Subject: mobile screw-fastening station

Hello,

We are an applied research institute working on automated repair of electronics racks. We need a mobile screw-fastening station: a six-axis collaborative arm on a cart that one person pushes from rack to rack. We will build 60 a year, for our own experiments and for partner plants. We write our own motion control and change computers and tools often, so every axis and every box must be open to us.

The arm must reach at least 850 mm from shoulder to wrist and carry 5 kg at its flange on top of the screw tool. It drives cross-head screws with standard 6.35 mm hexagon bits, at up to 1.5 N m, pressing with up to 110 N from any side. Screw positions are known only to about 3 mm. A taught position should repeat within 0.1 mm. It must also draw out modules by handles up to 12 mm thick, with a pull of 50 N. Other tools will use an ISO 9409-1-50-4-M6 flange.

Ready to move, it must pass a 700 mm gap and fit a lift 1,200 mm deep, and weigh no more than 180 kg. At work, its stand may take up 1,000 mm of the aisle's width. It must not tip in any pose, even if our program is wrong. Floors are dry indoor concrete, up to 5 mm out of true.

It works six hours with no lead across the aisle. Technicians open it, so nothing may exceed 60 V DC. We want one emergency stop on the cart and one in the hand of whoever teaches the arm.

Parts and labour should stay below 25,000 euro a station. We have a general machine, sheet-metal and welding shop, and regular suppliers for mouldings, forgings, castings, extrusions, printed parts, circuit boards and finishes.

Regards,
Automation group

## Design

**What the work asks of arm and cart**

1. **Worst load.** The arm lies level with tool and payload, 5 kg each, about 1.07 m from the shoulder. With estimated link masses, the shoulder holds (10 × 1.07 + 3.6 × 1.0 + 4.5 × 0.75 + 12 × 0.25) × 9.81 = 203 N m. Pressing sideways at 1.8 m height adds 110 × 1.8 = 198 N m on the cart.

**A narrow cart under a long arm**

2. **Four outriggers.** The cabinet is 366 mm wide, and the caster wheels can stand as little as 121 mm from its middle. Taking the light mass budget of 135 kg before ballast, plus payload, the weight restores 140 × 9.81 × 0.121 = 166 N m, less than the arm's 203. The cart would fall before it pressed on anything.
   - Ballast alone would need almost 200 kg more to hold both loads. That breaks the 180 kg limit.
   - Fixed feet that pass the 700 mm gap stand at most 340 mm out. They hold 140 × 9.81 × 0.34 = 467 N m against 401, too little in hand for the arm's braking or a person who leans on it.
   - Software limits trust the program, which the brief rules out.

   So four beams draw out 220 mm, their legs swing 20° past plumb, and the feet stand 428 mm from the middle. Now 140 × 9.81 × 0.428 − 203 = 385 N m remains against 198.

   Forward, an estimated 266 N m would remain against 205: 61 in hand, fewer than the 66 that rule out fixed feet. So a steel bar of 14.6 kg is welded behind the rear posts, 0.82 m behind the front feet, and adds 14.6 × 9.81 × 0.82 = 117 N m. Front feet 100 mm further forward would add 137, but make the cart longer.

3. **Beam and foot.** I size each foot for 1,000 N, about two thirds of the loaded weight. The 30 × 50 × 2 tube is weakest where its underside opens for the leg, 220 mm from the foot: 1,000 × 220 / 2,050 mm³ gives about 110 MPa, against 235 for the steel. The M10 foot screws out 12 mm to a level floor and has thread left for 5 mm more.

4. **No power until the beams are out.** A two-channel sensor on each sleeve sees the beam's stop pin only at full travel. All four sit in the stop circuit.

**Six joints that repeat within 0.1 mm**

5. **Strain wave gears.** A planetary reducer with 3 arcmin of play would move the tool 0.9 mm at 1.07 m. A strain wave gear has practically none. A 19-bit ring on the output resolves 0.013 mm there.

6. **Three joint sizes.** One size would be simpler, but the bought pieces of a large joint weigh 3.9 kg against 0.8 kg for a small one. Three large wrist joints would add about 90 N m at the shoulder.

| Joint | Needs | Rated / peak | Brake holds |
|---|---|---|---|
| Shoulder | 203 N m | 210 / 333 | 312 |
| Elbow | about 88 (estimate) | 105 / 157 | 132 |
| Wrist | about 19 (estimate) | 24 / 54 | 35 |

   The large rating is 2.4 N m × 120 × 0.73. The base joint is the same size as the shoulder; on a level floor it carries tilting load, acceleration and, when the tool presses sideways, up to about 110 × 1.25 = 138 N m.

7. **Our own arm.** A finished arm would take most of the 25,000 euro and close its control to the customer. We build the joints, and the price then asks for repeats: one drive board and one encoder bracket fit all six, and one large housing serves base and shoulder.

8. **Joints that come off closed.** Each joint is tested on the bench and held by six screws near the rim of its output flange. A key reaches them through the housing's web once the cap is off. The grease room and encoder zeros stay untouched.

9. **Links.** Aluminium tubes, 110 and 90 mm across with 4 mm walls, join the housings. At 333 N m the larger one sees only about 10 MPa, so its diameter serves stiffness.

**Pressing on a screw without moving the arm**

10. **Feed slide.** Pressing with the arm would need all six joints to hold one straight line. Instead the arm stands still, and a slide with 100 mm stroke and 10 mm lead feeds the screwdriver. The motor's 0.16 N m gives 90 N continuously and 110 N at peak, less about 14 N of moving weight when it presses upward. The bit floats 20 mm on a spring of up to 57 N; to press harder, it stands on its stop.

11. **Bit beside the wrist.** The bit runs 204 mm off the flange axis, which leaves the middle free for the hook frame. At 110 N this asks 22 N m of a wrist joint, and up to 110 × 0.30 = 33 N m where the offset between wrist joints adds. With the tool's weight added that comes to about 46 N m (estimate), within the 54 N m peak only.

12. **Finding and pulling.** A camera beside the flange finds the screw head. Below the frame, a lip with two pins catches handles: 15 mm to enter and 13.5 mm behind the pins. A 50 N pull, 0.24 m from the wrist axis, asks 12 N m; with the tool's weight that is about 25 (estimate), just above the rated 24 but well below the 54 N m peak.

**Six hours without a lead**

13. **Two 48 V, 40 Ah packs** hold 3,840 Wh, or 6.4 hours at a mean 600 W. They lie on the floor, where 36 kg helps the cart stand, and slide out through hatches. A chopper keeps the supply at or below 56 V when the arm brakes.

14. **Leads.** Power, hold and bus leads run through the hollow joints. The tool's loom runs outside, through a bell-mouthed guide, so that it can be changed with the tool.

15. **Stopping.** Either button halts the arm on its path; after 0.5 s a relay cuts motor power and brake supply together.

**Making 60 a year**

- Housings and elbow knuckle: sand-cast A356. Milling from solid wastes most of the block, and die-casting tools cannot be repaid by 60 to 180 castings a year. Walls are 4 to 5.5 mm, and seats are milled.
- Caps: printed PA12, without tools, so pillars and fins cost nothing extra.
- Plates, casings, flanges and shafts: turned, so that centring seats share an axis, then drilled.
- Cabinet: laser-cut and bent DC01 on a frame of 30 mm square tube, welded and powder coated. The 6 mm end plates carry casters and outriggers. The ballast bar is sawn from 150 × 40 mm flat steel.
- Tool: mostly milled 6061, with two dowels at each screwed face between frame, slide, screwdriver clamp and camera bracket, so that they return to their places.
- Bought: gears, motors, brakes, bearings, encoders, slide, screwdriver, camera, batteries, controllers and casters.

**Assembly and service**

1. Weld floor, sleeves, posts, ballast bar, panels, deck and 12 mm arm plate; coat.
2. Fit casters, outriggers, electrics, batteries, door, console and tray.
3. Screw the base down with four M10 screws.
4. Build and test each joint on the bench.
5. Fit base and shoulder joints, then the upper arm with its elbow joint, then the forearm with its wrist.
6. Fit tool and loom; set zeros, calibrate the camera, and test stops and outrigger sensors.

For service, the boxes sit on one plate behind a door and an open bay.

**Check against the brief**

The model below does not yet have the stronger feed motor and drive asked for under Pressing, the foot switches and speed limit asked for under Standing, nor the battery box and cap key of the last trade-off; all of them hold up its release.

- Reach: met, 951 mm.
- Payload: not shown. On estimated masses, and while its centre stays close to the flange, the shoulder has at most 3% spare; the tool's own centre lies beside the flange axis and can reach beyond 1.07 m. Arm and tool are to be weighed and the sum repeated; above 210 N m, the links must be lighter or the shoulder motor stronger.
- Pressing 110 N: met sideways and downward on estimated masses, as a short peak and with only the tool on the flange. Missed upward: the slide also lifts about 1.4 kg, which leaves 110 − 1.4 × 9.81 = 96 N at the bit, so feed motor and drive must give 124 N at peak. Upward at full reach the shoulder then needs about 151 + 110 × 1.25 = 289 N m and the elbow about 142, above their ratings but below their peaks, the elbow by less than a tenth, so the masses must be confirmed.
- Screw torque: met, 2 N m peak; 0.5 N m continuous.
- Bit and flange standards: met.
- Screw finding and 0.1 mm repeatability: to be tested.
- Handles and 50 N pull: met.
- Gap: met, about 595 mm with the arm folded. Lift: met, about 1,050 mm.
- Stand width: met, about 876 mm over the feet.
- Mass: not shown. The budget is 150 kg with the ballast bar; the pieces add up to about 169 kg of the 180 allowed, without foot switches and battery box. These must be added and the bought pieces' masses confirmed.
- Pushing by one person: not shown; the force to start and turn the cart has to be measured.
- Standing: met sideways, with the arm level or pressing 110 N. Forward, with the ballast bar, an estimated 266 + 117 = 383 N m remains against 205; to be tested. Missed if a wrong program drives the arm against a wall at full height: an estimated 183 N forward or 281 N sideways lifts a foot there, and the shoulder can push with 333 / 1.07 = 311 N. Each foot needs a switch that closes only with the leg at its stop and the foot on the floor, and that cuts motor power and brake supply at once when it opens. Still to be worked out are how the switch sits in the foot, and how its lead follows the leg's swing and the beam's 220 mm. The drive boards also need a speed limit that no motion program can raise, which is not in the model yet; the arm speed at which the switches still save the cart has to be tested.
- Floor: met.
- Six hours: to be tested. New batteries give 6.4 hours if the mean draw is 600 W as estimated, with little reserve for ageing: below 3,600 / 3,840 = 94% of their capacity they fall short. Larger packs or a lower draw must be settled first.
- 60 V: met, 56 V at most.
- Stops: both fitted; stopping distance to be tested.
- Access: met. Open control: met in our own drive boards and their CAN bus; the bought arm controller must be chosen to take the customer's motion software.
- Cost: not costed; parts and labour have to be priced against the 25,000 euro before release. Shared boards and housings, castings and printed caps serve it.

Trade-offs I accept:
- With this tool the flange turns only from −65° to +55°, because camera and slide stand beside the wrist.
- The sensors see the beams, not the legs or feet; the operator sets those. The floor switches must end this, as a leg left up or short of its stop lets the cart tip.
- Joint ranges are kept by the controller, not by hard stops.
- No brake opens without power. The feet are then backed off by one turn, with the beams left out to catch the cart, and the cart is rolled away. Someone caught between two links would stay caught, so a 24 V battery box with a hold-to-run button, and a key for the caps, lie in the tray. With a stop button pressed and a joint's cap off, its two pins on pads of the drive board open that one brake, motors dead, while a helper bears the arm. A diode on each board keeps this current from the other brakes. How long a rescue takes is to be tested.

design.py (build123d, millimetres) builds the pieces and their assembly, and ends with product, the parts list, where each made piece names the folder of its shop programs. Its other words: bodies: what moves as one, the first standing still; joins: how the copies of a body hold; joints: a tree, each at 0 in the pose drawn; after: joints that move first; holds_by: the pair that keeps a setting, or hand, or load; flexible: thin and springy; stops: copies that meet at the end of a range; couples: gears, screws, belts and cables; followers: pushed along until they touch; rolls: how it runs on the floor; springs: their two ends; cables: drawn only; order: each copy with the way it comes from, and how far; show: about six seconds of the product at work; along: threaded on before the wire is fixed; yearly: how many are made in a year; spec: the ratings, loads, sizes and flows of such a product; drives: what moves each axis; tools: tool points with their payload; unit: two parts of one bought reducer or screw; tolerances: datums, sizes and fits that matter, by piece. Part 1 of 5:

FILE: design.py
"""Mobile screw-fastening station: a six-axis collaborative arm with camera, feed slide and screwdriver, on a cabinet cart."""

import math
from collections import defaultdict
from functools import cache
from typing import NamedTuple

from build123d import *


# ---------------------------------------------------------------- standards
PITCH = {2: 0.4, 3: 0.5, 4: 0.7, 5: 0.8, 6: 1, 8: 1.25, 10: 1.5, 12: 1}  # M12 is fine, for the sensors
TAP_DRILL = {2: 1.6, 3: 2.5, 4: 3.3, 5: 4.2, 6: 5, 8: 6.8, 10: 8.5, 12: 11}
CLEAR = {2: 2.4, 3: 3.4, 4: 4.5, 5: 5.5, 6: 6.6, 8: 9, 10: 11}
HEAD = {2: 3.8, 3: 5.5, 4: 7, 5: 8.5, 6: 10, 8: 13, 10: 16}  # ISO 4762
COUNTERBORE = {3: 6, 4: 8, 5: 9.5, 6: 11}
CLINCH_HOLE, STUD_HOLE = 5.4, 4  # for M4 self-clinching nuts and studs
SLIP, BOND, FLOAT, PRESS = 0.04, 0.05, 0.03, 0.03  # off a pilot, off a bonded seat, round a floating bearing, on a pressed pin
CLOSE, LEAD_IN = 0.02, 0.4  # off the pilots that centre a gear or an encoder; chamfer
SUNK = 0.2  # a countersunk head lies so far under its face

# ---------------------------------------------------------------- cart
HALF_WIDTH, CART_LENGTH, SKIRT_Z, DECK_Z = 183, 972, 112, 662
SHEET, THICK_SHEET, PLATE = 1.5, 2, 3
INNER = HALF_WIDTH - SHEET
BODY_Y, CORNER_R, APRON_R, APRON_TOP, END_OPENING = 2, 18, 40, 276, 150
FLOOR_T, FLOOR_Y, CROSS_PLATE = 6, 48, 144  # a thick plate at each end carries casters, outriggers and posts, and a sheet lies between them
FLOOR_Z = SKIRT_Z + SHEET + FLOOR_T
TUBE, TUBE_WALL, POST_X = 30, 2, 148  # inner frame
STUB_POST_Y, MID_POST_Y, REAR_POST_Y = 255, 512, 909
RAIL_Z = DECK_Z - SHEET - TUBE
BAY = (172, 492, 314, 628)  # y from, y to, z from, z to
DOORWAY, DOOR_GAP, DOOR_DEPTH = (531, 895, 306, 628), 2, 14
VENT_Y, VENT_LENGTH, VENT_WIDTH, VENT_TOP, VENT_PITCH, VENT_COUNT = 93, 54, 2.5, 626, 29, 13
INLET_Z, INLET_CUT, INLET_SCREWS = 338, (32, 52), 72
FOOT_GAP_Y, FOOT_GAP_WIDTH, FOOT_GAP_TOP = (128, 848), 46, 224
# The cart is narrow, so it works on four outriggers. Each is drawn out of its gap in the skirt, its leg is swung down past plumb against the cover, and its foot is screwed onto the floor.
# They move the line that it tips about from 121 to 428 off the middle. Only the covers show
SLEEVE, BEAM, SLEEVE_HALF, BEAM_X, RIG_TRAVEL, RIG_GAP_Y = (35, 55), (30, 50), 172, (-170, INNER - PLATE), 220, 4
COVER_FRONT, COVER_DROP, COVER_GAP, RIG_Z = 18, 26.5, 2, FLOOR_Z + SLEEVE[1] / 2
LEG, LEG_TAIL, LEG_LENGTH, LEG_SPLAY, LEG_PIN, LEG_SLOT = (24.6, 20), 12, 125, 20, (10, 30), 190  # the leg's width leaves its wave washers room to spring
FOOT_THREAD, FOOT_D, FOOT_GRIP = (10, 30), 20, 9
STOP_PIN, STOP_PIN_X, STOP_SLOT, LOCK_PLATE, LOCK_T = (8, 50), -120, 9, (88, 128, -12, 41), 6
DETENT_X, DETENT_HOLE, DETENT_BALL, PLUNGER, PLUNGER_NOSE = 116, 4, 6, (10, 19), 0.6
RIG_SENSOR, RIG_SENSOR_Y, RIG_SENSOR_GAP, RIG_NUT_FLATS, RIG_NUT_T = (12, 60), 29, 2, 18, 6
LEG_X = BEAM_X[1] - (LEG[1] / 2 + COVER_DROP * math.sin(math.radians(LEG_SPLAY))) / math.cos(math.radians(LEG_SPLAY))
FOOT_TRAVEL = (RIG_Z - FOOT_D / 2) / math.cos(math.radians(LEG_SPLAY)) - LEG_LENGTH - FOOT_GRIP  # to a level floor
RIG_Y = {1: [y - RIG_GAP_Y for y in FOOT_GAP_Y], -1: [y - RIG_GAP_Y - SLEEVE[0] for y in FOOT_GAP_Y]}  # door side and far side, each in a sleeve of its own
ARM_POST_Y, ARM_POST_Z = RIG_Y[1][0], FLOOR_Z + SLEEVE[1]
CONSOLE_HALF, CONSOLE_TOP, CONSOLE_RUN, CONSOLE_LENGTH = 166, 814, 98, 385
SLOPE_LENGTH = math.hypot(CONSOLE_RUN, CONSOLE_TOP - DECK_Z)
SLOPE = Plane((0, 0, DECK_Z), (1, 0, 0), (0, DECK_Z - CONSOLE_TOP, CONSOLE_RUN))  # y runs up the console's front
CHEEK_SLOT, PANE_T = (113, 271, 730, 758), 1
PANEL_FROM, PANEL_TO, PANEL_SCREWS = 8, 172, [(x, s) for x in (-153, 153) for s in (21, 159)]
SCREEN_AT, SCREEN_SIZE, SCREEN_BOX = (23, 90), (186, 144, 7), (160, 118, 28)
SCREEN_SCREWS = [(SCREEN_AT[0] + x, SCREEN_AT[1] + s) for x in (-86, 86) for s in (-48, 48)]
STOP_AT, KEY_AT, CONTROL_HOLE = (-118, 119), (-124, 50), 22.5  # IEC 60947 panel holes
ARM_PLATE_T, ARM_PLATE_Y = 12, (104, 281)
LOOM_HOLE_AT, LOOM_HOLE, DECK_HOLE_AT, DECK_HOLE = (102, 132), 42, (0, 470), 56
FRONT_PANEL_Z, END_SCREWS = 273, [(x, z) for x in (-157, 157) for z in (310, 620)]
TRAY_HALF, TRAY_Y, TRAY_TOP, TRAY_RAKE, TRAY_SLOTS = 206, (545, 1028), 763, 35, ((684, 712), (726, 743))
TRAY_T, TRAY_RAIL_T, TRAY_POST = 3, 6, 26
TRAY_SCREWS = [(x, y) for x in (-110, 110) for y in (580, 948)]
CASTER_X, CASTER_Y, CASTER_T = 145, 112, 4.5
CASTERS = [(x, y) for y in (CASTER_Y, CART_LENGTH - CASTER_Y) for x in (-CASTER_X, CASTER_X)]
CASTER_SCREWS, WHEEL_D, CASTER_TRAIL = [(x, y) for x in (-28, 28) for y in (-28, 28)], 75, 24
BACKPLATE_X, BACKPLATE_Y, BACKPLATE_ARCH, BOX_SEAT = -60, (165, 924), (188, 888, 316), 15
BALLAST_HALF, BALLAST_T, BALLAST_Z = 155, 40, (140, 290)  # below the way by which the outriggers' pins and sensors come in
# Each battery slides out on the floor between two guides, through its own hatch in the far side
BATTERY_Y, BATTERY_SIZE, BATTERY_SOCKET, BATTERY_EAR, BATTERY_SCREW_Y, BATTERY_GUIDE = (380, 648), (300, 190, 168), (55, 144), 112, 107, 22
HATCH_HALF, HATCH_TOP, HATCH_LAP, HATCH_SCREW_Z = 114, 300, 16, (140, 280)
APRON_SCREW_X, APRON_SCREW_Z, APRON_SCREW_PITCH = 170, 243, 46
TRIM_HEIGHT, TRIM_Y, TRIM_MITRE, SILL_DEPTH = 11, (4, 385), 33, 16
TERMINAL_Z, DIN_Z, DIN_Y = 580, 560, (720, 890)
HINGE_X, HINGE_Y, HINGE_Z, DOOR_SWING = 176, 887, (360, 574), 97
LATCH_Y, LATCH_Z, LATCH_SCREWS = 576, 425, (32, 72)
SENSOR_AT, SENSOR_SCREWS, SENSOR_HOLE = (-119, 243), (-24, 24), (-52, 236)
SENSOR_HOLE_D = 9
FAN_AT, FAN_SCREWS = [(-85, 540), (45, 540)], [(x, z) for x in (-35.75, 35.75) for z in (-35.75, 35.75)]  # 80 mm fans
# Boxes on the backplate: middle y, middle z, width, height, depth
BOXES = {
    "Vision computer": (308, 478, 200, 100, 175), "Network switch": (262, 372, 108, 70, 150),
    "Feed drive": (462, 430, 36, 170, 150), "Screwdriver controller": (384, 372, 66, 80, 160),
    "Arm controller": (626, 545, 150, 130, 200), "Converter": (660, 400, 200, 100, 42), "Brake chopper": (826, 400, 60, 100, 42),
}
BOX_EAR, PORT_SIZE = 8, (16, 14, 6)

# ---------------------------------------------------------------- arm
BASE_Y, BASE_HEIGHT, BASE_D, BASE_ROOM, BASE_ROOF = 175, 55, 138, 112, 14
BASE_PCD, LOBE_D, LOBE_HEIGHT, BASE_DOWELS = 160, 34, 20, [(0, -62), (-62, 0)]
PAD_X, PAD_WIDTH, PAD_HOLE_Z, PAD_SCREWS = 72, 50, 21, (-18, 18)
UPPER_ARM, FOREARM = 515, 436
SHOULDER_LEAN, ELBOW_OPEN, WRIST_PITCH, WRIST_YAW, FLANGE_ROLL = 88.5, 22, 18.5, 90, -90  # the folded pose
SEAM, CAP_SLOPE, CAP_WALL, CAP_GAP, GASKET_T = 4, 20, 3, 0.7, 1
# Under the caps. Heights are taken from the brake's top.
ENCODER_D, ENCODER_ROOM, REGISTER, ENCODER_PCD, ENCODER_SCREW_ANGLE, ENCODER_LEAD_ANGLE, ENCODER_SLOT = 54, 40, 1, 46, 30, 210, 12
MOTOR_SET_Z, SHAFT_END, TRACK_Z, READ_GAP, ROOF_Z, TAIL_Z, ENCODER_TOP, OUTPUT_SET_Z, TUBE_END = 1.7, 3, 5.3, 0.4, 7.3, 8, 12, 13.3, 14.6
TAIL_BEARING, SET_SCREW, SHIM, CUP_SPIGOT = ("6704", 20, 27, 4, 22.3), (2, 4), 0.2, 2
BRAKE_HUB_Z, RING_SHIM, RING_GAP, TUBE_FLAT = -2.5, 0.3, 0.8, 0.3  # the shim under the motor's ring is chosen on the bench, to set READ_GAP within 0.1
RETAINER_T, SEAT_SHOULDER = 1.5, 1  # the front bearing's outer ring is clamped between them
# A joint is built and tested on the bench, and screwed closed onto the face that it drives. With its cap off, a key reaches these screws through the housing's web
FOOT_SCREWS, FOOT_ANGLE, SCALLOP, BOARD_SCALLOP = 6, 10, 10, 6.2
SPACER, PCB, PAD_SQUEEZE = 4, 1.6, 0.5
BOARD_D, BOARD_BORE, BOARD_NOTCH_R, CABLE_NOTCH = 78, 12, 37, (29, 22)
PILLAR_ANGLES, PILLAR_D, CAP_SCREW = (60, 180, 300), 9.2, 35
BRIDGE_LEGS, LEAD_AT, LEAD_HOLE = [(-13, 22), (0, 24), (13, 22)], (-4.2, 7.9), 1.75  # the half bridges, and the hole for the motor's pigtail in each
MOTOR_LEAD_ANGLE, BRAKE_LEAD_ANGLE, BRAKE_LEAD_R, IN_PLUG, OUT_PLUG, ENCODER_PLUG = 120, 225, 35.5, (9.5, -7.4), (26, -7.4), (-27.5, -8.6)
BUS_HOLES, BUS_HOLE = {"+48V": ((10.6, 7.2), (16, 7.2)), "GND": ((20.4, 1.2), (25.8, 1.2))}, 3  # each pole's pigtails: through the wire tube, and to the plug beside the motor
POWER_PLUG, POWER_PLUG_Y, MOTOR_PLUG, MOTOR_PLUG_AT = (8.4, 16, 41), 2, (12, 5.3, 20), (3, 7, 8)  # mated pairs; the motor's is placed from the hole of its leads
LEAD_NOTCH, LEAD_NOTCH_D = 5, 18  # in the housing's web, to pass the motor leads
TRUNK_LEAD, BRANCH_LEAD = 3.4, 2.8  # 4 and 2.5 mm2, PTFE


class Mount(NamedTuple):
    """A screwed face between two links: pilot bore, screw circle, the wall that is tapped, and two dowels that carry the torque."""
    pilot: float
    pcd: float
    count: int
    m: int
    wall: float
    dowel: tuple  # diameter, length, and how far it stands out


class Stub(NamedTuple):
    """The side branch of a housing: height of its axis, length, diameter and face."""
    z: float
    length: float
    d: float
    mount: Mount


class Size(NamedTuple):
    """One size of joint. z runs from the driven face toward the cap. All that lies inside is."""
    name: str
    d: float  # housing
    wall: float
    rim_z: float
    height: float
    cap_r: float
    stub: Stub
    mount: Mount  # the output flange's pilot and dowels, and its screws into the inner race
    flange_t: float
    foot_pcd: float  # its screws into the driven face
    hub_d: float  # crossed roller bearing: bore, race, width
    race_d: float
    race_w: float
    gear: int  # strain wave gear: size, outside, screw circle, ring, cup, boss
    gear_d: float
    gear_pcd: float
    ring_t: float
    cup_d: float
    cup_length: float
    ratio: int
    ring_spigot: tuple  # of the circular spline, in the outer race: diameter, length
    cup_bore: float
    boss_t: float
    boss_pcd: float
    boss_m: int
    tube_d: float
    lead_d: float  # each of the three leads in the wire tube
    shaft_seal: tuple  # bore, outside, width
    tube_seal: tuple
    plate_d: float  # front plate and motor casing
    plate_t: float
    recess_d: float
    case_pcd: float
    case_m: int
    case_t: float
    web_t: float
    stator_d: float  # frameless motor
    stator_length: float
    stack: float
    rotor_d: float
    rotor_bore: float
    bearing: tuple  # name, bore, outside, width, inner ring
    retainer: tuple  # of the front bearing: screw circle, screw, length
    brake: tuple  # outside, height, screw circle, screw
    plug_at: tuple  # the power plug's lower end: x, z
    screws: tuple  # lengths: output, cup, gear, case, brake
    motor_torque: float
    rated: float  # motor torque x ratio x 0.73, or 0.69 in the small joint; the gears bear a mean torque of 281, 140 and 51 N m
    peak: float
    speed: float
    brake_torque: float
    grams: tuple  # inner race, outer race, circular spline, flexspline, wave generator, stator, rotor, brake

    bore_r = property(lambda s: s.d / 2 - s.wall)
    flange_d = property(lambda s: 2 * s.bore_r - 1.5)
    race_top = property(lambda s: s.flange_t + s.race_w)
    hub_top = property(lambda s: s.race_top + 0.5)
    gear_top = property(lambda s: s.hub_top + s.cup_length)
    plate_top = property(lambda s: s.gear_top + s.plate_t)
    recess_z = property(lambda s: s.plate_top - 1.5)
    front_z = property(lambda s: s.recess_z - s.bearing[3])
    shoulder_d = property(lambda s: s.bearing[2] - 5)
    retainer_d = property(lambda s: s.retainer[0] + CLEAR[s.retainer[1]] + 3)
    web_z = property(lambda s: s.plate_top + s.case_t)
    web_top = property(lambda s: s.web_z + s.web_t)
    casing_d = property(lambda s: s.stator_d + 7)
    web_bore = property(lambda s: s.casing_d + 2)
    stack_z = property(lambda s: s.plate_top + (s.stator_length - s.stack) / 2)
    rear_z = property(lambda s: s.plate_top + s.stator_length + 1.5)
    casing_top = property(lambda s: s.rear_z + s.bearing[3] + 2.5)
    brake_top = property(lambda s: s.casing_top + s.brake[1])
    brake_seat = property(lambda s: s.brake_top - REGISTER)
    brake_pilot = property(lambda s: s.bearing[2] - 1)
    board_z = property(lambda s: s.brake_top + ENCODER_TOP + SPACER)
    lead_z = property(lambda s: s.rear_z - 3.5)
    pillar_r = property(lambda s: s.bore_r - 5.2)
    tail_d = property(lambda s: s.bearing[1] - 1)
    flat_x = property(lambda s: s.tail_d / 2 - SHAFT_FLAT)


DOWEL_6, DOWEL_5, DOWEL_4 = (6, 12, 3.8), (5, 10, 3.8), (4, 8, 2.8)
LARGE_MOUNT, MEDIUM_MOUNT, SMALL_MOUNT = Mount(40, 66, 8, 5, 12, DOWEL_6), Mount(28, 46, 8, 4, 10, DOWEL_5), Mount(22, 34.5, 6, 3, 8, DOWEL_4)
LARGE = Size(
    "Large", d=146, wall=5, rim_z=129, height=188, cap_r=13, stub=Stub(80, 92, 144, LARGE_MOUNT), mount=LARGE_MOUNT,
    flange_t=6, foot_pcd=125, hub_d=55, race_d=80, race_w=18, gear=32, gear_d=110, gear_pcd=100, ring_t=14, cup_d=82, cup_length=40, ratio=120, ring_spigot=(90, 3), cup_bore=26,
    boss_t=5, boss_pcd=40, boss_m=8, tube_d=16, lead_d=TRUNK_LEAD, shaft_seal=(28, 35, 4), tube_seal=(16, 22, 3),
    plate_d=131, plate_t=14, recess_d=112, case_pcd=121, case_m=6, case_t=3, web_t=8,
    stator_d=88, stator_length=40, stack=26, rotor_d=56, rotor_bore=30, bearing=("6805", 25, 37, 7, 28.8), retainer=(46, 3, 8), brake=(84, 18, 74, 4), plug_at=(58, 110),
    screws=(16, 14, 30, 25, 20), motor_torque=2.4, rated=210, peak=333, speed=150, brake_torque=2.6, grams=(340, 1200, 420, 170, 300, 720, 300, 450))
MEDIUM = Size(
    "Medium", d=116, wall=4.5, rim_z=106, height=152, cap_r=12, stub=Stub(66, 66, 112, Mount(66, 80, 8, 5, 10, DOWEL_5)), mount=MEDIUM_MOUNT,
    flange_t=4, foot_pcd=98, hub_d=35, race_d=60, race_w=15, gear=25, gear_d=85, gear_pcd=75, ring_t=10, cup_d=63, cup_length=32, ratio=120, ring_spigot=(67, 3), cup_bore=17,
    boss_t=4, boss_pcd=25, boss_m=5, tube_d=14, lead_d=BRANCH_LEAD, shaft_seal=(22, 28, 4), tube_seal=(14, 20, 3),
    plate_d=102, plate_t=13.5, recess_d=85, case_pcd=93, case_m=5, case_t=3, web_t=7,
    stator_d=70, stator_length=30, stack=20, rotor_d=42, rotor_bore=23, bearing=("6804", 20, 32, 7, 23.8), retainer=(39, 3, 8), brake=(70, 13, 60, 3), plug_at=(45, 89),
    screws=(12, 10, 25, 20, 16), motor_torque=1.2, rated=105, peak=157, speed=150, brake_torque=1.1, grams=(200, 600, 190, 80, 150, 380, 130, 240))
SMALL = Size(
    "Small", d=92, wall=4, rim_z=86, height=126, cap_r=11, stub=Stub(50, 66, 90, SMALL_MOUNT), mount=SMALL_MOUNT,
    flange_t=3, foot_pcd=76, hub_d=25, race_d=44, race_w=12, gear=17, gear_d=60, gear_pcd=54, ring_t=6.5, cup_d=44, cup_length=24, ratio=100, ring_spigot=(48, 2.5), cup_bore=12,
    boss_t=3, boss_pcd=18, boss_m=4, tube_d=10, lead_d=BRANCH_LEAD, shaft_seal=(17, 23, 3), tube_seal=(10, 14, 3),
    plate_d=79, plate_t=10.5, recess_d=63, case_pcd=71, case_m=4, case_t=2, web_t=5,
    stator_d=50, stator_length=22, stack=14, rotor_d=30, rotor_bore=17, bearing=("6802", 15, 24, 5, 17.9), retainer=(28.5, 2, 6), brake=(54, 12, 42, 3), plug_at=(35, 68),
    screws=(10, 8, 16, 16, 14), motor_torque=0.35, rated=24, peak=54, speed=180, brake_torque=0.35, grams=(85, 230, 65, 30, 55, 140, 45, 120))
CASE_SCREWS, RIB_PITCH, RIB_COUNT, CAST_R, LEAD_BUSH, SHAFT_FLAT, LIP_SQUEEZE = 6, 10, 9, 3, 6, 0.5, 0.3
FIN_PITCH, FIN_COUNT, FIN_GROOVE, GROOVE_DEPTH = 8, 3, 3, 1.2
KNUCKLE, KNUCKLE_D, KNUCKLE_ROUND, KNUCKLE_WALL = Stub(66, 84, 100, Mount(46, 58, 8, 5, 10, DOWEL_5)), 114, 42, 4.5
UPPER_TUBE_D, FORE_TUBE_D, LINK_WALL, SEAT_WALL, SPIGOT, FLANGE_FLOOR, LINK_SCREWS = 110, 90, 4, 3.5, 26, 10, 6


class Flange(NamedTuple):
    """The end of a link tube: the stub that it is screwed to, its length outside the tube, and the tube's diameter."""
    stub: Stub
    length: float
    tube_d: float


SHOULDER_FLANGE, ELBOW_FLANGE = Flange(LARGE.stub, 52, UPPER_TUBE_D), Flange(MEDIUM.stub, 22, UPPER_TUBE_D)
KNUCKLE_FLANGE, WRIST_FLANGE = Flange(KNUCKLE, 28, FORE_TUBE_D), Flange(SMALL.stub, 14, FORE_TUBE_D)
UPPER_SPAN, FORE_SPAN = UPPER_ARM - LARGE.stub.length - MEDIUM.stub.length, FOREARM - KNUCKLE.length - SMALL.stub.length
UPPER_TUBE = UPPER_SPAN - SHOULDER_FLANGE.length - ELBOW_FLANGE.length
FORE_TUBE = FORE_SPAN - KNUCKLE_FLANGE.length - WRIST_FLANGE.length
STRAP_FROM, STRAP_WIDTH, EYE_AT, EYE_D, EYE_WIDTH = 118, 34, (86, -65), 54, 20
GUIDE_BORE, GUIDE_WIDTH, GUIDE_MOUTH, BUTTON_D, BUTTON_PROUD = 38, 26, 8, 10, 1.5
LOOM_D, TIE_WIDTH, TOOL_TIE_Z, CART_TIE_X = 24, 4.8, 130, 12  # a tie takes the pull at each end of the loom
SPARE_D, SPARE_TIE = 9, 3.5  # the spare leads beside the loom, and their ties

# ---------------------------------------------------------------- tool (z up its axis from the flange face, -y to the front)
TOOL_FLANGE_D, TOOL_FLANGE_T, ISO_PCD, ISO_RECESS, ISO_DOWEL = 86, 20, 50, 31.5, 6  # ISO 9409-1-50-4-M6
ADAPTER_D, ADAPTER_T, FRAME_SCREWS = 82, 11, [(x, y) for x in (-31, 31) for y in (-9, 9)]
FRAME_HALF, FRAME_DEPTH, FRAME_HEAD, FRAME_KNEE, FRAME_BAR, FRAME_BOTTOM, FRAME_POST, FRAME_RIB = 118, 36, 42, -52, -132, -152, 36, 6
HOOK_HALF, HOOK_GAP, HOOK_LIP, HOOK_REACH, HOOK_SCREWS, HOOK_PINS = 122, 20, 5, 26, [(x, 10) for x in (-95, 0, 95)], [(-76, -14), (76, -14)]
HOOK_RISER, HOOK_PIN, HOOK_LEAD_IN, KEY_HOLE = 2, (5, 10), 3, 7  # a throat of 15, for handles up to 12
SLIDE_X, SLIDE_WIDTH, SLIDE_PLATE_Z = 126, 40, (-150, 38)
PLATE_SCREWS, RAIL_SCREWS = [(y, z) for y in (-9, 9) for z in (-120, -72)], [(y, z) for y in (-9, 9) for z in (-100, -45)]
SCREW_X, SCREW_LEAD, RAIL_END, BLOCK_Z, MOTOR_Z, MOTOR_LENGTH = 139, 10, -122, 40, 135, 80
CARRIAGE_X, CARRIAGE_Z, FEED_RANGE = 160, (-20, 30), (-10, 90)
CARRIAGE_SCREWS, CLAMP_SCREWS = [(y, z) for y in (-9, 9) for z in (-10, 20)], [(y, z) for y in (-14, 10) for z in (54, 80)]
CLAMP_X, CLAMP_Z, CLAMP_WALL, DRIVER_AT, DRIVER_D, BIT_TIP = 170, (42, 92), 6, (204, -8), 44, -152
PINCH_SCREWS, SLOT_SENSOR_Z, FLAG_SCREWS, CARRIAGE_FRONT = [(32, 54), (32, 80)], (16, -34, -86), (-8, 8), -25
CAMERA_FRONT, C_MOUNT = 6, (25.4, 0.794, 4)  # C-mount 1-32 UN: diameter, pitch, length
CAMERA_AT, CAMERA_SIDE, CAMERA_Z, BRACKET_T, BRACKET_BEND = (-77, -43), 34, (16, 62), 4, 20
CAMERA_SCREWS, BRACKET_SCREWS = [(y, z) for y in (-52, -38) for z in (26, 52)], [(0, -34), (0, -52)]
# Two dowels locate each screwed face of the tool; those of the adapter are unequal, so that the frame fits one way round
ADAPTER_DOWELS, BRACKET_DOWELS = (((-34, 0), DOWEL_5), ((34, 0), DOWEL_4)), [(-10, z) for _, z in BRACKET_SCREWS]
PLATE_DOWELS, RAIL_DOWELS, CARRIAGE_DOWELS, CLAMP_DOWELS = ([((a + b) / 2, z) for (a, z), (b, _) in zip(four[:2], four[2:])] for four in (PLATE_SCREWS, RAIL_SCREWS, CARRIAGE_SCREWS, CLAMP_SCREWS))
# The screwdriver's bit holder floats on its spindle against a spring, which presses with 19 to 57 N
BIT_FLOAT, HOLDER_D, HOLDER_Z, SPINDLE_D, SPINDLE_END, DRIVE_PIN_D, DRIVE_PIN_Z, COLLAR_Z, FLOAT_SPRING = 20, 17, (-72, -10), 8, -27, 3, -16, 32, (11, 1.2)
FEED_FORCE, FEED_PEAK = 90, 110  # 0.16 N m on the screw's lead, and the drive's peak current; at the bit's offset the wrist bears 118 N


# ---------------------------------------------------------------- sketches and features
ON_END = (Align.CENTER, Align.CENTER, Align.MIN)


def polar(r, angle):
    return r * math.cos(math.radians(angle)), r * math.sin(math.radians(angle))


def circle_of(pcd, count, start=None):
    return [polar(pcd / 2, (180 / count if start is None else start) + 360 / count * k) for k in range(count)]


def top(z):
    return Plane.XY.offset(z)


def under(z):
    return Plane((0, 0, z), (1, 0, 0), (0, 0, -1))


def right(x):
    """The face at x that looks along +x, with y and z as its coordinates."""
    return Plane.YZ.offset(x)


def left(x):
    """The face at x that looks along -x, with y and -z as its coordinates."""
    return Plane((x, 0, 0), (0, 1, 0), (-1, 0, 0))


def front(y):
    """The face at y that looks along -y, with x and z as its coordinates."""
    return Plane.XZ.offset(-y)


def outline(points, plane=Plane.XY):
    """A closed sketch through (u, v) or (u, v, corner radius)."""
    with BuildSketch() as sketch:
        Polygon(*[p[:2] for p in points], align=None)
        for p in points:
            if len(p) > 2:
                fillet(sketch.vertices().sort_by_distance((*p[:2], 0))[0], p[2])
    face = sketch.face()
    return plane * (face if face.normal_at().Z > 0 else -face)


def window(u0, u1, v0, v1, r=0):
    return [(u, v, r) if r else (u, v) for u, v in ((u0, v0), (u1, v0), (u1, v1), (u0, v1))]


def strip(path, t):
    """The section of bent sheet: path is one face, with the inner radius at each bend; the metal lies to its left."""
    ways = [(Vector(*b[:2]) - Vector(*a[:2])).normalized() for a, b in zip(path, path[1:])]
    near, far = [], []
    for p, a, b in zip(path, [ways[0], *ways], [*ways, ways[-1]]):
        shift = Vector(-a.Y - b.Y, a.X + b.X) * (t / (1 + a.dot(b)))
        inward = a.cross(b).Z > 0
        near.append((*p[:2], *(r + t * inward for r in p[2:])))
        far.append((p[0] + shift.X, p[1] + shift.Y, *(r + t * (not inward) for r in p[2:])))
    return near + far[::-1]


def steps(outer, inner, lead_in=LEAD_IN):
    """The half section of a round piece from (diameter, z from, z to) steps outside and inside, with its edges chamfered."""
    rise = lambda rows: [p for d, a, b in rows for p in zip((v / 2 for v in (d if isinstance(d, tuple) else (d, d))), (a, b))]
    points = rise(outer) + rise(inner or [(0, outer[0][1], outer[-1][2])])[::-1]
    points = [Vector(*p) for p, q in zip(points, points[1:] + points[:1]) if math.dist(p, q) > 1e-6]
    result = []
    for before, p, after in zip(points[-1:] + points, points, points[1:] + points[:1]):
        a, b = (p - before).normalized(), (after - p).normalized()
        c = min(lead_in, round(min((p - before).length, (after - p).length) / 3, 1))
        if c and p.X > 0 and a.cross(b).Z > 0.9:
            result += [p - a * c, p + b * c]
        elif abs(a.cross(b).Z) > 1e-6:
            result.append(p)
    return [(p.X, p.Y) for p in result]


def turn(section, mode=Mode.ADD):
    revolve(outline(section, Plane.XZ), Axis.Z, mode=mode)


def block(x0, x1, y0, y1, z0, z1, r=0, mode=Mode.ADD):
    extrude(outline(window(x0, x1, y0, y1, r), top(z0)), z1 - z0, mode=mode)


def rod(plane, points, d, length, mode=Mode.ADD):
    with Locations(*[Location(plane) * Pos(*p) for p in points]):
        Cylinder(d / 2, length, align=ON_END, mode=mode)


def cut_out(plane, depth, *shapes):
    """Cuts outlines into the face that the plane lies on."""
    extrude([outline(s, plane) for s in shapes], depth, dir=-plane.z_dir, mode=Mode.SUBTRACT)


class Holes(NamedTuple):
    """Like holes that enter a face. d: the drill, reamer or thread; depth: of the full diameter or thread."""
    face: Plane
    points: list
    d: float
    depth: float
    kind: str = "drill"  # or "tap", "ream"
    blind: bool = False
    counterbore: tuple = ()
    countersink: float = 0

    drill_d = property(lambda h: {"drill": h.d, "ream": round(h.d - 0.2, 1), "tap": TAP_DRILL.get(h.d)}[h.kind])
    drill_depth = property(lambda h: h.depth + h.blind * {"drill": 0, "ream": 1, "tap": 2.5 * PITCH.get(h.d, 0)}[h.kind])


def tapped(face, points, m, depth, blind=False):
    return Holes(face, points, m, depth, "tap", blind)


def cleared(face, points, m, depth, sunk=False):
    return Holes(face, points, CLEAR[m], depth, counterbore=(COUNTERBORE[m], m + 0.5) if sunk else ())


def bore(*groups):
    for h in groups:
        r, core = h.d / 2, h.drill_d / 2
        mouth = [(r, 0)]
        if h.counterbore:
            mouth = [(h.counterbore[0] / 2, 0), (h.counterbore[0] / 2, -h.counterbore[1]), (r, -h.counterbore[1])]
        if h.countersink:
            mouth = [(h.countersink / 2, 0), (r, r - h.countersink / 2)]
        end = [(core, -h.depth), (core, -h.drill_depth)] if h.blind and h.kind != "drill" else []
        section = outline([(0, 0), *mouth, (r, -h.depth), *end, (0, -h.drill_depth - 0.6 * core * h.blind)], Plane.XZ)
        tool = Solid.revolve(section, 360, Axis.Z)
        with Locations(*[Location(h.face) * Pos(*p) for p in h.points]):
            add(tool, mode=Mode.SUBTRACT)


def threads(*groups):
    return [{"male": False, "d": h.d, "pitch": PITCH[h.d], "from": list(h.face.from_local_coords((*p, 0))), "to": list(h.face.from_local_coords((*p, -h.depth)))}
            for h in groups if h.kind == "tap" for p in h.points]


def flipped(h):
    """The same through holes, entered from the far side."""
    return h._replace(face=Plane(h.face.origin - h.face.z_dir * h.depth, h.face.x_dir, -h.face.z_dir), points=[(u, -v) for u, v in h.points])


@cache
def make_ring(outside, inside, z0, z1):
    with BuildPart() as ring:
        turn(window(inside / 2, outside / 2, z0, z1))
    return ring.part


def round_piece(section, *holes):
    with BuildPart() as piece:
        turn(section)
        bore(*holes)
    return piece.part


# ---------------------------------------------------------------- standard parts
@cache
def make_screw(standard, m, length):
    r, tip = m / 2, 0.12 * min(m, 5)
    head, socket, deep = {
        "ISO4762": ([(r, 0), (HEAD[m] / 2, 0), (HEAD[m] / 2, 0.9 * m), (HEAD[m] / 2 - 0.1 * m, m), (0, m)], {2: 1.5, 3: 2.5, 4: 3, 5: 4, 6: 5, 8: 6, 10: 8}[m], 0.45 * m),
        "ISO7380": ([(r, 0), (0.95 * m, 0), (0.95 * m, 0.1 * m), (0.75 * m, 0.35 * m), (0.4 * m, 0.55 * m), (0, 0.55 * m)], 0.625 * m, 0.2 * m),
        "ISO10642": ([(r, -0.62 * m), (1.12 * m, 0), (0, 0)], 0.625 * m, -0.44 * m)}[standard]
    with BuildPart() as screw:
        turn([(0, -length), (r - tip, -length), (r, tip - length), *head])
        with BuildSketch(top(deep)):
            RegularPolygon(socket / 2, 6, major_radius=False)
        extrude(amount=m, mode=Mode.SUBTRACT)
    return screw.part


@cache
def make_set_screw(m, length):
    with BuildPart() as screw:
        turn([(0, -length), (0.38 * m, -length), (m / 2, 0.12 * m - length), (m / 2, 0), (0, 0)])
        with BuildSketch():
            RegularPolygon(0.225 * m, 6, major_radius=False)
        extrude(amount=-0.75 * m, mode=Mode.SUBTRACT)
    return screw.part


@cache
def make_nut(across, m, height):
    with BuildPart() as nut:
        with BuildSketch():
            RegularPolygon(across / 2, 6, major_radius=False)
            Circle(m / 2, mode=Mode.SUBTRACT)
        extrude(amount=height)
    return nut.part


@cache
def make_lock_nut():
    with BuildPart() as nut:
        add(make_nut(7, 4, 3.2))
        turn(steps([((6.6, 5.6), 3.2, 5)], [(4, 3.2, 5)], 0))
    return nut.part


@cache
def make_clinch_nut():
    return round_piece(steps([(CLINCH_HOLE, -0.9, 0), (7.9, 0, 2)], [(4, -0.9, 2)], 0))


@cache
def make_stud():
    return round_piece([(0, 0), (2, 0), (2, 11.5), (1.5, 12), (0, 12)])


@cache
def make_pin(d, length):
    return round_piece(steps([(d, 0, length)], [], d / 10))


@cache
def make_o_ring(inside, cord):
    with BuildPart() as ring:
        Torus((inside + cord) / 2, cord / 2)
    return ring.part


# ---------------------------------------------------------------- joints: made pieces
def stub_face(stub):
    return Plane((stub.length, 0, stub.z), (0, 0, 1), (1, 0, 0))


def stub_room(stub, wall):
    """The cored hollow of a stub, behind its face."""
    r, length = stub.d / 2 - wall, stub.length - stub.mount.wall
    return stub_face(stub).offset(-stub.length) * Solid.revolve(outline([(0, 0), (r, 0), (r, length, CAST_R), (0, length)], Plane.XZ), 360, Axis.Z)


def dowel_places(mount):
    return circle_of(mount.pcd, 2, 0)


def mount_holes(face, mount):
    return [tapped(face, circle_of(mount.pcd, mount.count), mount.m, mount.wall), dowel_seats(face, dowel_places(mount), mount.dowel)]


def foot_circle(s, angle=0):
    return circle_of(s.foot_pcd, FOOT_SCREWS, FOOT_ANGLE + angle)


def foot_dowels(s, angle=0):
    return circle_of(s.gear_pcd, 2, angle)


def foot_holes(face, s, angle, wall=0):
    """Where a joint is screwed on, turned by this angle; the threads go through a wall, or are blind."""
    depth = wall + 1 if wall else s.screws[0] - s.flange_t + 1.5
    return [tapped(face, foot_circle(s, angle), s.mount.m, depth, blind=not wall), dowel_seats(face, foot_dowels(s, angle), s.mount.dowel)]


def stub_holes(s):
    """A stub takes a tube's flange on its inner circle, or a joint on its outer one: the shoulder, or either of the first two wrist joints."""
    face, mount = stub_face(s.stub), s.stub.mount
    angles = {LARGE: [-SHOULDER_LEAN], MEDIUM: [], SMALL: [-WRIST_PITCH, -WRIST_YAW]}[s]
    return [*mount_holes(face, mount), *[h for angle in angles for h in foot_holes(face, s, angle, mount.wall)]]


def dowel_seats(face, points, dowel, through=0):
    return Holes(face, points, dowel[0], through or dowel[1] - dowel[2], "ream", not through)


def dowel_slips(face, points, dowel, through=0):
    return Holes(face, points, dowel[0] + SLIP / 2, through or dowel[2] + 1, "ream", not through)


def rim_plane(s, lift=0):
    """Housing and cap part on this slope, highest over the stub."""
    return Plane(Pos(0, 0, s.rim_z + lift) * Rot(0, -CAP_SLOPE, 0))


def web_holes(s):
    return [cleared(top(s.web_top), circle_of(s.case_pcd, CASE_SCREWS), s.case_m, s.web_t),
            tapped(top(s.web_top), [polar(s.pillar_r, a) for a in PILLAR_ANGLES], 3, s.web_t),
            Holes(top(s.web_top), foot_circle(s), HEAD[s.mount.m] + 0.6, s.web_t)]


def scallop_r(s):
    """The middle of the scallops that let the joint's own screws and their key pass."""
    return (s.foot_pcd - HEAD[s.mount.m] - 0.6 + SCALLOP) / 2


def scallops(s, z0, z1):
    with BuildPart() as slots:
        with BuildSketch(top(z0)), PolarLocations(scallop_r(s) + SCALLOP / 2, FOOT_SCREWS, FOOT_ANGLE):
            SlotCenterToCenter(SCALLOP, SCALLOP)
        extrude(amount=z1 - z0)
    return slots.part


def lead_notch(s):
    return polar(s.web_bore / 2 + LEAD_NOTCH - LEAD_NOTCH_D / 2, MOTOR_LEAD_ANGLE)


def seam_seat(s):
    return 2 * s.bore_r + 3.5, SEAM + 3


@cache
def make_housing(s):
    """A tee: the barrel holds the joint by an inner web, the stub carries the next link."""
    stub, axis = s.stub, Plane((0, 0, s.stub.z), (0, 0, 1), (1, 0, 0))
    with BuildPart() as housing:
        rod(top(SEAM), [(0, 0)], s.d, s.height)
        rod(axis, [(0, 0)], stub.d, stub.length)
        rod(top(0), [(0, 0)], 2 * s.bore_r, 2 * s.height, Mode.SUBTRACT)
        add(stub_room(stub, s.wall + 0.5), mode=Mode.SUBTRACT)
        turn(window(s.web_bore / 2, s.bore_r, s.web_z, s.web_top))
        rod(top(s.web_z), [lead_notch(s)], LEAD_NOTCH_D, s.web_t, Mode.SUBTRACT)
        split(bisect_by=rim_plane(s), keep=Keep.BOTTOM)
        rod(top(0), [(0, 0)], *seam_seat(s), Mode.SUBTRACT)
        bore(Holes(stub_face(stub), [(0, 0)], stub.mount.pilot, stub.mount.wall), *stub_holes(s), *web_holes(s))
    return housing.part


def cap_section(s, inset):
    return [(0, SEAM), (s.d / 2 - inset, SEAM), (s.d / 2 - inset, s.rim_z), (s.d / 2 - 1.5 - inset, s.height - inset, s.cap_r - inset), (0, s.height - inset)]


def cap_screw_z(s):
    return s.web_z + 0.6 + CAP_SCREW


@cache
def make_cap(s):
    """Three pillars, tied to the wall, stand on the housing's web and take the screws. The wrist caps are ribbed; the others have fins on both flanks and a sunk disc."""
    pillars = [polar(s.pillar_r, a) for a in PILLAR_ANGLES]
    skin = lambda inset: Solid.revolve(outline(cap_section(s, inset), Plane.XZ), 360, Axis.Z)
    with BuildPart() as grooves:
        if s is SMALL:
            with Locations((-10, 0, s.height / 2)), GridLocations(0, RIB_PITCH, 1, RIB_COUNT):
                Box(s.d - 10, 2, s.height + 2)
        else:
            with Locations(*[(0, 0, s.height - s.cap_r - FIN_GROOVE - k * FIN_PITCH) for k in range(FIN_COUNT)]):
                Box(0.6 * s.d, s.d + 2, FIN_GROOVE)
        add(skin(GROOVE_DEPTH), mode=Mode.SUBTRACT)
    with BuildPart() as ties:
        with Locations(top(s.web_top)), PolarLocations(s.pillar_r + 6, 3, PILLAR_ANGLES[0]):
            Box(12, 4, s.height, align=ON_END)
        add(skin(2), mode=Mode.INTERSECT)
    with BuildPart() as feet:
        rod(top(s.web_top), pillars, PILLAR_D, s.height)
        add(skin(1.5), mode=Mode.INTERSECT)
    with BuildPart() as cap:
        add(skin(0))
        add(skin(CAP_WALL), mode=Mode.SUBTRACT)
        add(grooves.part, mode=Mode.SUBTRACT)
        if s is not SMALL:
            rod(top(s.height - 0.8), [(0, 0)], s.d - 2 * s.cap_r - 22, 1, Mode.SUBTRACT)
        add(ties.part)
        split(bisect_by=rim_plane(s, CAP_GAP), keep=Keep.TOP)
        add(feet.part)
        bore(Holes(top(s.height), pillars, 3.6, s.height - s.web_top, counterbore=(6.2, s.height - cap_screw_z(s))))
    return cap.part


@cache
def make_cap_gasket(s):
    """It sticks on the housing's sloping rim, and the cap squeezes it by a third."""
    stretch = 1 / math.cos(math.radians(CAP_SLOPE))
    with BuildPart() as gasket:
        with BuildSketch():
            for r, mode in ((s.d / 2 - 0.4, Mode.ADD), (s.d / 2 - 0.4 - CAP_WALL, Mode.SUBTRACT)):
                Ellipse(r * stretch, r, mode=mode)
        extrude(amount=GASKET_T)
    return gasket.part


def o_ring_groove(s):
    return s.hub_d - 2.4, s.flange_t + 1.2, s.flange_t + 3.2


def output_flange_section(s, groove=True):
    """Its spigot centres the flexspline; the wire tube stops on the shoulder in its bore."""
    hub, (floor, z0, z1) = s.hub_d - CLOSE, o_ring_groove(s)
    body = [(hub, s.flange_t, z0), (floor, z0, z1), (hub, z1, s.hub_top)] if groove else [(hub, s.flange_t, s.hub_top)]
    face, end = s.hub_top - SHIM, s.hub_top + CUP_SPIGOT
    section = steps([(s.mount.pilot - SLIP, -3, 0), (s.flange_d, 0, s.flange_t), (hub, s.flange_t, face), (s.cup_bore - CLOSE, face, end)],
                    [(s.tube_d - 2, -3, 0), (s.tube_d + BOND, 0, end)], 0.3)
    at = next(k for k, p in enumerate(section) if p == (hub / 2, s.flange_t)) + 1
    return section[:at] + [(d / 2, z) for d, *ends in body for z in ends][1:-1] + section[at:]


def cup_circle(s):
    return circle_of(s.boss_pcd, s.mount.count, 0)


def output_flange_holes(s):
    m = s.mount.m
    return [tapped(top(s.hub_top - SHIM), cup_circle(s), s.boss_m, s.screws[1] - s.boss_t + 1.5 * PITCH[s.boss_m], blind=True),
            cleared(top(s.flange_t), foot_circle(s), m, s.flange_t), dowel_slips(top(s.flange_t), foot_dowels(s), s.mount.dowel, s.flange_t),
            Holes(under(0), circle_of(s.mount.pcd, s.mount.count), CLEAR[m], s.flange_t, countersink=round(2.24 * m + 2 * SUNK, 2))]


@cache
def make_output_flange(s):
    return round_piece(output_flange_section(s), *output_flange_holes(s))


def wire_tube_length(s):
    return s.brake_top + TUBE_END


def tube_flat(s):
    """The set screw of the output's encoder ring bears here: x, and z from."""
    return s.tube_d / 2 - TUBE_FLAT, s.brake_top + OUTPUT_SET_Z - 2.5


@cache
def make_wire_tube(s):
    (x, z), length = tube_flat(s), wire_tube_length(s)
    with BuildPart() as tube:
        turn(steps([(s.tube_d, 0, length)], [(s.tube_d - 2, 0, length)], 0.3))
        block(x, s.tube_d, -s.tube_d, s.tube_d, z, length, mode=Mode.SUBTRACT)
    return tube.part


def front_plate_section(s):
    """The circular spline's recess, the seats of seal and bearing with a shoulder between them, and the casing's recess."""
    shoulder = s.front_z - SEAT_SHOULDER
    return steps([(s.plate_d, s.gear_top - 2, s.plate_top)],
                 [(s.gear_d, s.gear_top - 2, s.gear_top), (s.shaft_seal[1], s.gear_top, shoulder), (s.shoulder_d, shoulder, s.front_z),
                  (s.bearing[2] - 0.01, s.front_z, s.recess_z), (s.recess_d, s.recess_z, s.plate_top)])


def gear_circle(s):
    return circle_of(s.gear_pcd, s.mount.count, 0)


def retainer_circle(s):
    return circle_of(s.retainer[0], 3)


def front_plate_holes(s):
    _, m, length = s.retainer
    return [cleared(top(s.recess_z), gear_circle(s), s.mount.m, s.recess_z - s.gear_top, sunk=True),
            tapped(top(s.plate_top), circle_of(s.case_pcd, CASE_SCREWS), s.case_m, s.plate_t + 2),
            tapped(top(s.recess_z), retainer_circle(s), m, length - RETAINER_T + 2 * PITCH[m], blind=True)]


@cache
def make_front_plate(s):
    with BuildPart() as plate:
        turn(front_plate_section(s))
        add(scallops(s, s.gear_top - 2, s.plate_top), mode=Mode.SUBTRACT)
        bore(*front_plate_holes(s))
    return plate.part


def retainer_holes(s):
    return cleared(top(s.recess_z + RETAINER_T), retainer_circle(s), s.retainer[1], RETAINER_T)


@cache
def make_retainer(s):
    """It takes the wave generator's thrust toward the cap, so the rotor stays put when the plate is warm."""
    with BuildPart() as retainer:
        with BuildSketch(top(s.recess_z)):
            Circle(s.retainer_d / 2)
            Circle(s.shoulder_d / 2, mode=Mode.SUBTRACT)
        extrude(amount=RETAINER_T)
        bore(retainer_holes(s))
    return retainer.part


def motor_casing_section(s):
    _, _, outside, width, _ = s.bearing
    foot, stack_top, seat_top = s.recess_z + 0.2, s.stack_z + s.stack, s.rear_z + width + 0.6
    return steps([(s.recess_d - SLIP, foot, s.plate_top), (s.plate_d, s.plate_top, s.web_z), (s.web_bore - SLIP, s.web_z, s.web_top), (s.casing_d, s.web_top, s.casing_top),
                  (s.brake_pilot - SLIP, s.casing_top, s.casing_top + REGISTER)],
                 [(s.stator_d, foot, stack_top), (s.stator_d - 2, stack_top, s.rear_z), (outside + FLOAT, s.rear_z, seat_top), (outside - 4, seat_top, s.casing_top + REGISTER)])


def motor_casing_holes(s):
    return [cleared(top(s.web_z), circle_of(s.case_pcd, CASE_SCREWS), s.case_m, s.case_t),
            tapped(top(s.casing_top), circle_of(s.brake[2], 3, 0), s.brake[3], s.casing_top - s.rear_z)]


def radial(r, angle, z):
    return Plane((*polar(r, angle), z), (0, 0, 1), (*polar(1, angle), 0))


def lead_hole(s):
    return Holes(radial(s.casing_d / 2, MOTOR_LEAD_ANGLE, s.lead_z), [(0, 0)], LEAD_BUSH, 5.5)


@cache
def make_motor_casing(s):
    with BuildPart() as casing:
        turn(motor_casing_section(s))
        add(scallops(s, s.plate_top, s.web_z), mode=Mode.SUBTRACT)
        bore(*motor_casing_holes(s), lead_hole(s))
    return casing.part


def rotor_shaft_steps(s):
    journal, shoulder = s.bearing[1] + 0.01, min(s.bearing[1] + 3, s.rotor_bore - BOND)  # k5 seats
    return [(s.tail_d - SLIP / 2, s.gear_top - s.ring_t + 1, s.front_z + 0.2), (journal, s.front_z + 0.2, s.recess_z), (shoulder, s.recess_z, s.stack_z - 2),
            (s.rotor_bore + 3, s.stack_z - 2, s.stack_z), (s.rotor_bore - BOND, s.stack_z, s.rear_z - 2), (shoulder, s.rear_z - 2, s.rear_z),
            (journal, s.rear_z, s.casing_top + 1), (s.tail_d - SLIP / 2, s.casing_top + 1, s.brake_top + SHAFT_END)]


def rotor_shaft_section(s, outer=None):
    outer = outer or rotor_shaft_steps(s)
    return steps(outer, [(s.tail_d - 3, outer[0][1], outer[-1][2])], 0.3)


def shaft_flats(s):
    """A flat at each end drives the wave generator, and the brake's hub and the encoder ring."""
    rows = rotor_shaft_steps(s)
    return (rows[0][1], s.gear_top), rows[-1][1:]


@cache
def make_rotor_shaft(s):
    with BuildPart() as shaft:
        turn(rotor_shaft_section(s))
        for ends in shaft_flats(s):
            block(s.flat_x - SLIP / 4, s.tail_d, -s.tail_d, s.tail_d, *ends, mode=Mode.SUBTRACT)
    return shaft.part


def encoder_bracket_section():
    return steps([(ENCODER_D, -REGISTER, ENCODER_TOP)], [(ENCODER_ROOM, -REGISTER, ROOF_Z), (TAIL_BEARING[2] - 2, ROOF_Z, TAIL_Z), (TAIL_BEARING[2] - 0.01, TAIL_Z, ENCODER_TOP)], 0.3)


def encoder_bracket_holes():
    face = top(ENCODER_TOP)
    return [cleared(face, circle_of(ENCODER_PCD, 3, ENCODER_SCREW_ANGLE), 3, ENCODER_TOP + REGISTER, sunk=True), tapped(face, circle_of(ENCODER_PCD, 3), 3, 7.5, blind=True)]


@cache
def make_encoder_bracket():
    """Centred on the brake, it holds the reader and the wire tube's tail bearing, carries the board and takes its heat."""
    with BuildPart() as bracket:
        turn(encoder_bracket_section())
        cut_out(radial(ENCODER_D / 2, ENCODER_LEAD_ANGLE, 0), 9, window(-REGISTER, ROOF_Z, -ENCODER_SLOT / 2, ENCODER_SLOT / 2))
        bore(*encoder_bracket_holes())
    return bracket.part


@cache
def make_drive_board():
    with BuildPart() as board:
        with BuildSketch():
            Circle(BOARD_D / 2)
            with Locations(*[polar(BOARD_NOTCH_R, a) for a in PILLAR_ANGLES]):
                Circle(PILLAR_D / 2 + 1, mode=Mode.SUBTRACT)
            add(outline(window(CABLE_NOTCH[0], BOARD_D, -CABLE_NOTCH[1] / 2, CABLE_NOTCH[1] / 2, 2)), mode=Mode.SUBTRACT)
            Circle(BOARD_BORE / 2, mode=Mode.SUBTRACT)
            with Locations(*circle_of(ENCODER_PCD, 3)):
                Circle(1.6, mode=Mode.SUBTRACT)
            with Locations(*foot_circle(SMALL)[1:]):
                Circle(BOARD_SCALLOP / 2, mode=Mode.SUBTRACT)
            with Locations(*[at for pole in BUS_HOLES.values() for at in pole]):
                Circle(BUS_HOLE / 2, mode=Mode.SUBTRACT)
            with Locations(*[Rot(0, 0, MOTOR_LEAD_ANGLE - 90) * Pos(*leg) * Pos(*LEAD_AT) for leg in BRIDGE_LEGS]):
                Circle(LEAD_HOLE / 2, mode=Mode.SUBTRACT)
        extrude(amount=PCB)
    return board.part


# ---------------------------------------------------------------- joints: bought pieces
def inner_race_holes(s):
    return tapped(under(s.flange_t), circle_of(s.mount.pcd, s.mount.count), s.mount.m, s.screws[0] - s.flange_t + 1.5, blind=True)

@cache
def make_inner_race(s):
    return round_piece(steps([(s.race_d, s.flange_t, s.race_top)], [(s.hub_d, s.flange_t, s.race_top)]), inner_race_holes(s))


def outer_race_holes(s):
    return tapped(top(s.gear_top - s.ring_t), gear_circle(s), s.mount.m, 3.2 * s.mount.m, blind=True)


@cache
def make_outer_race(s):
    z0, z1, (seat, depth) = s.flange_t + 1, s.gear_top - s.ring_t, s.ring_spigot
    return round_piece(steps([(s.gear_d, z0, z1)], [(s.race_d + 0.1, z0, s.race_top), (s.cup_d + 3, s.race_top, z1 - depth - 0.5), (seat, z1 - depth - 0.5, z1)]), outer_race_holes(s))


@cache
def make_circular_spline(s):
    """Its spigot centres it in the outer race, and its rim centres the front plate."""
    z0, (spigot, depth) = s.gear_top - s.ring_t, s.ring_spigot
    section = steps([(spigot - CLOSE, z0 - depth, z0), (s.gear_d - CLOSE, z0, s.gear_top)], [(s.cup_d + 0.2, z0 - depth, s.gear_top)])
    return round_piece(section, cleared(top(s.gear_top), gear_circle(s), s.mount.m, s.ring_t))


@cache
def make_flexspline(s):
    boss, boss_top, rim = s.boss_pcd + HEAD[s.boss_m] + 1, s.hub_top + s.boss_t, s.gear_top - 0.5
    section = steps([(boss, s.hub_top, boss_top - 1), (s.cup_d, boss_top - 1, rim)], [(s.cup_bore, s.hub_top, boss_top), (s.cup_d - 1.6, boss_top, rim)], 0)
    return round_piece(section, cleared(top(boss_top), cup_circle(s), s.boss_m, s.boss_t))


@cache
def make_friction_shim(s):
    """Its diamond grains give the cup's screws a grip of over twice the peak torque."""
    return round_piece(window(s.cup_bore / 2 + 0.1, s.hub_d / 2 - 0.3, s.hub_top - SHIM, s.hub_top), cleared(top(s.hub_top), cup_circle(s), s.boss_m, SHIM))


def tube_seal_z(s):
    return shaft_flats(s)[0][0] - s.tube_seal[2] - 0.5


@cache
def make_wave_generator(s):
    """One end of its hub holds the seal that runs on the wire tube; the other runs in the shaft seal and bears on the front bearing's inner ring."""
    z0, z1, seat, hub = shaft_flats(s)[0][0], s.gear_top - 0.5, s.tube_seal[1], s.shaft_seal[0]
    with BuildPart() as wave:
        turn(steps([(s.tail_d + 5, tube_seal_z(s), z0), (s.cup_d - 1.8, z0, z1), (hub, z1, s.front_z - 0.5), ((hub, hub - 0.8), s.front_z - 0.5, s.front_z)],
                   [(seat, tube_seal_z(s), z0 - 0.3), (s.tail_d, z0 - 0.3, s.front_z)], 0))
        block(s.flat_x, s.tail_d / 2, -4, 4, z0, z1)
    return wave.part


@cache
def make_shaft_seal(shaft, outside, width):
    """Its lip is at z = 0, toward the grease."""
    return round_piece(steps([(outside, 0, width)], [((shaft - LIP_SQUEEZE, shaft + 1), 0, 1), (shaft + 1, 1, width - 0.5), (outside - 1.5, width - 0.5, width)], 0))


@cache
def make_stator(s):
    z0, z1, z2, z3 = s.plate_top, s.stack_z, s.stack_z + s.stack, s.plate_top + s.stator_length
    return round_piece(steps([(s.stator_d - 4, z0, z1), (s.stator_d - BOND, z1, z2), (s.stator_d - 4, z2, z3)],
                             [(s.rotor_d + 4, z0, z1), (s.rotor_d + 1, z1, z2), (s.rotor_d + 4, z2, z3)]))


def make_rotor(s):
    return make_ring(s.rotor_d, s.rotor_bore, s.stack_z, s.stack_z + s.stack)


def make_bearing_inner(bearing):
    return make_ring(bearing[4], bearing[1], 0, bearing[3])


def make_bearing_outer(bearing):
    return make_ring(bearing[2], bearing[4] + 0.1, 0, bearing[3])


def make_preload_washer(s):
    return make_ring(s.bearing[2] - 0.4, s.bearing[2] - 4, 0, 0.6)


def brake_holes(s):
    _, height, pcd, m = s.brake
    face = top(s.brake_seat)
    return [cleared(face, circle_of(pcd, 3, 0), m, height - REGISTER, sunk=True), tapped(face, circle_of(ENCODER_PCD, 3, ENCODER_SCREW_ANGLE), 3, 5.3, blind=True)]


@cache
def make_brake(s):
    """Piloted on the motor casing; its springs press the armature and the disc against the end plate."""
    outside, _, pcd, _ = s.brake
    z = s.casing_top
    with BuildPart() as brake:
        turn(steps([(outside, z, s.brake_seat), (ENCODER_ROOM - CLOSE, s.brake_seat, s.brake_top)],
                   [(s.brake_pilot, z, z + 1.5), (pcd - 7, z + 1.5, z + 4.5), (s.tail_d + 7, z + 4.5, s.brake_top)]))
        rod(top(s.brake_seat), circle_of(pcd, 3, 0), COUNTERBORE[s.brake[3]], REGISTER, Mode.SUBTRACT)
        bore(*brake_holes(s))
    return brake.part


def hub_square(s, play=0):
    with BuildSketch() as square:
        Circle((s.tail_d + 5 + play) / 2)
        Rectangle(s.tail_d + 3 + play, s.tail_d + 3 + play, mode=Mode.INTERSECT)
    return square.sketch


@cache
def make_brake_hub(s):
    z0, z1 = s.casing_top + 1, s.brake_top + BRAKE_HUB_Z
    with BuildPart() as hub:
        extrude(top(z0) * hub_square(s), z1 - z0)
        rod(top(z0), [(0, 0)], s.tail_d, z1 - z0, Mode.SUBTRACT)
        block(s.flat_x, s.tail_d / 2, -4, 4, z0, z1)
    return hub.part


@cache
def make_brake_disc(s):
    """It slides on the square hub, so that both its faces grip; drawn released."""
    z, t = s.casing_top + 1.7, 2.6
    with BuildPart() as disc:
        rod(top(z), [(0, 0)], s.brake[2] - 8, t)
        extrude(top(z) * hub_square(s, 0.06), t, mode=Mode.SUBTRACT)
    return disc.part


def motor_ring_thread(s):
    return tapped(radial(ENCODER_ROOM / 2 - 1, 0, s.brake_top + MOTOR_SET_Z), [(0, 0)], SET_SCREW[0], ENCODER_ROOM / 2 - s.flat_x)


def make_ring_shim(s):
    return make_ring(s.tail_d + 5, s.tail_d + 0.1, s.brake_top + BRAKE_HUB_Z, s.brake_top + BRAKE_HUB_Z + RING_SHIM)


@cache
def make_motor_ring(s):
    """It stops on the shim on the brake's hub, and its set screw bears on the shaft's flat."""
    z, foot, floor = s.brake_top, s.brake_top + BRAKE_HUB_Z + RING_SHIM, s.brake_top + SHAFT_END + 0.1
    section = steps([(s.tail_d + 5, foot, z + 0.3), (ENCODER_ROOM - 2, z + 0.3, z + TRACK_Z)], [(s.tail_d, foot, floor), (29, floor, z + TRACK_Z)], 0)
    return round_piece(section, motor_ring_thread(s))


def output_ring_thread(s):
    return tapped(radial(TAIL_BEARING[1] / 2, 0, s.brake_top + OUTPUT_SET_Z), [(0, 0)], SET_SCREW[0], (TAIL_BEARING[1] - s.tube_d) / 2 + 0.3)


@cache
def make_output_ring(s):
    """Its hub runs in the tail bearing, and its shoulder there sets the gap to the reader."""
    z, journal, foot = s.brake_top, TAIL_BEARING[1], s.brake_top + SHAFT_END + 0.1 + RING_GAP
    section = steps([(28, foot, z + TRACK_Z), (journal + 1.5, z + TRACK_Z, z + TAIL_Z), (journal, z + TAIL_Z, z + TUBE_END)],
                    [(s.tube_d + SLIP, foot, z + TUBE_END)], 0.2)
    return round_piece(section, output_ring_thread(s))


@cache
def make_encoder_reader():
    with BuildPart() as reader:
        turn(window(TAIL_BEARING[1] / 2 + 1.2, (ENCODER_ROOM - BOND) / 2, ROOF_Z - 1, ROOF_Z))
        block(11.5, 18.5, -3, 3, TRACK_Z + READ_GAP, ROOF_Z - 1)
    return reader.part
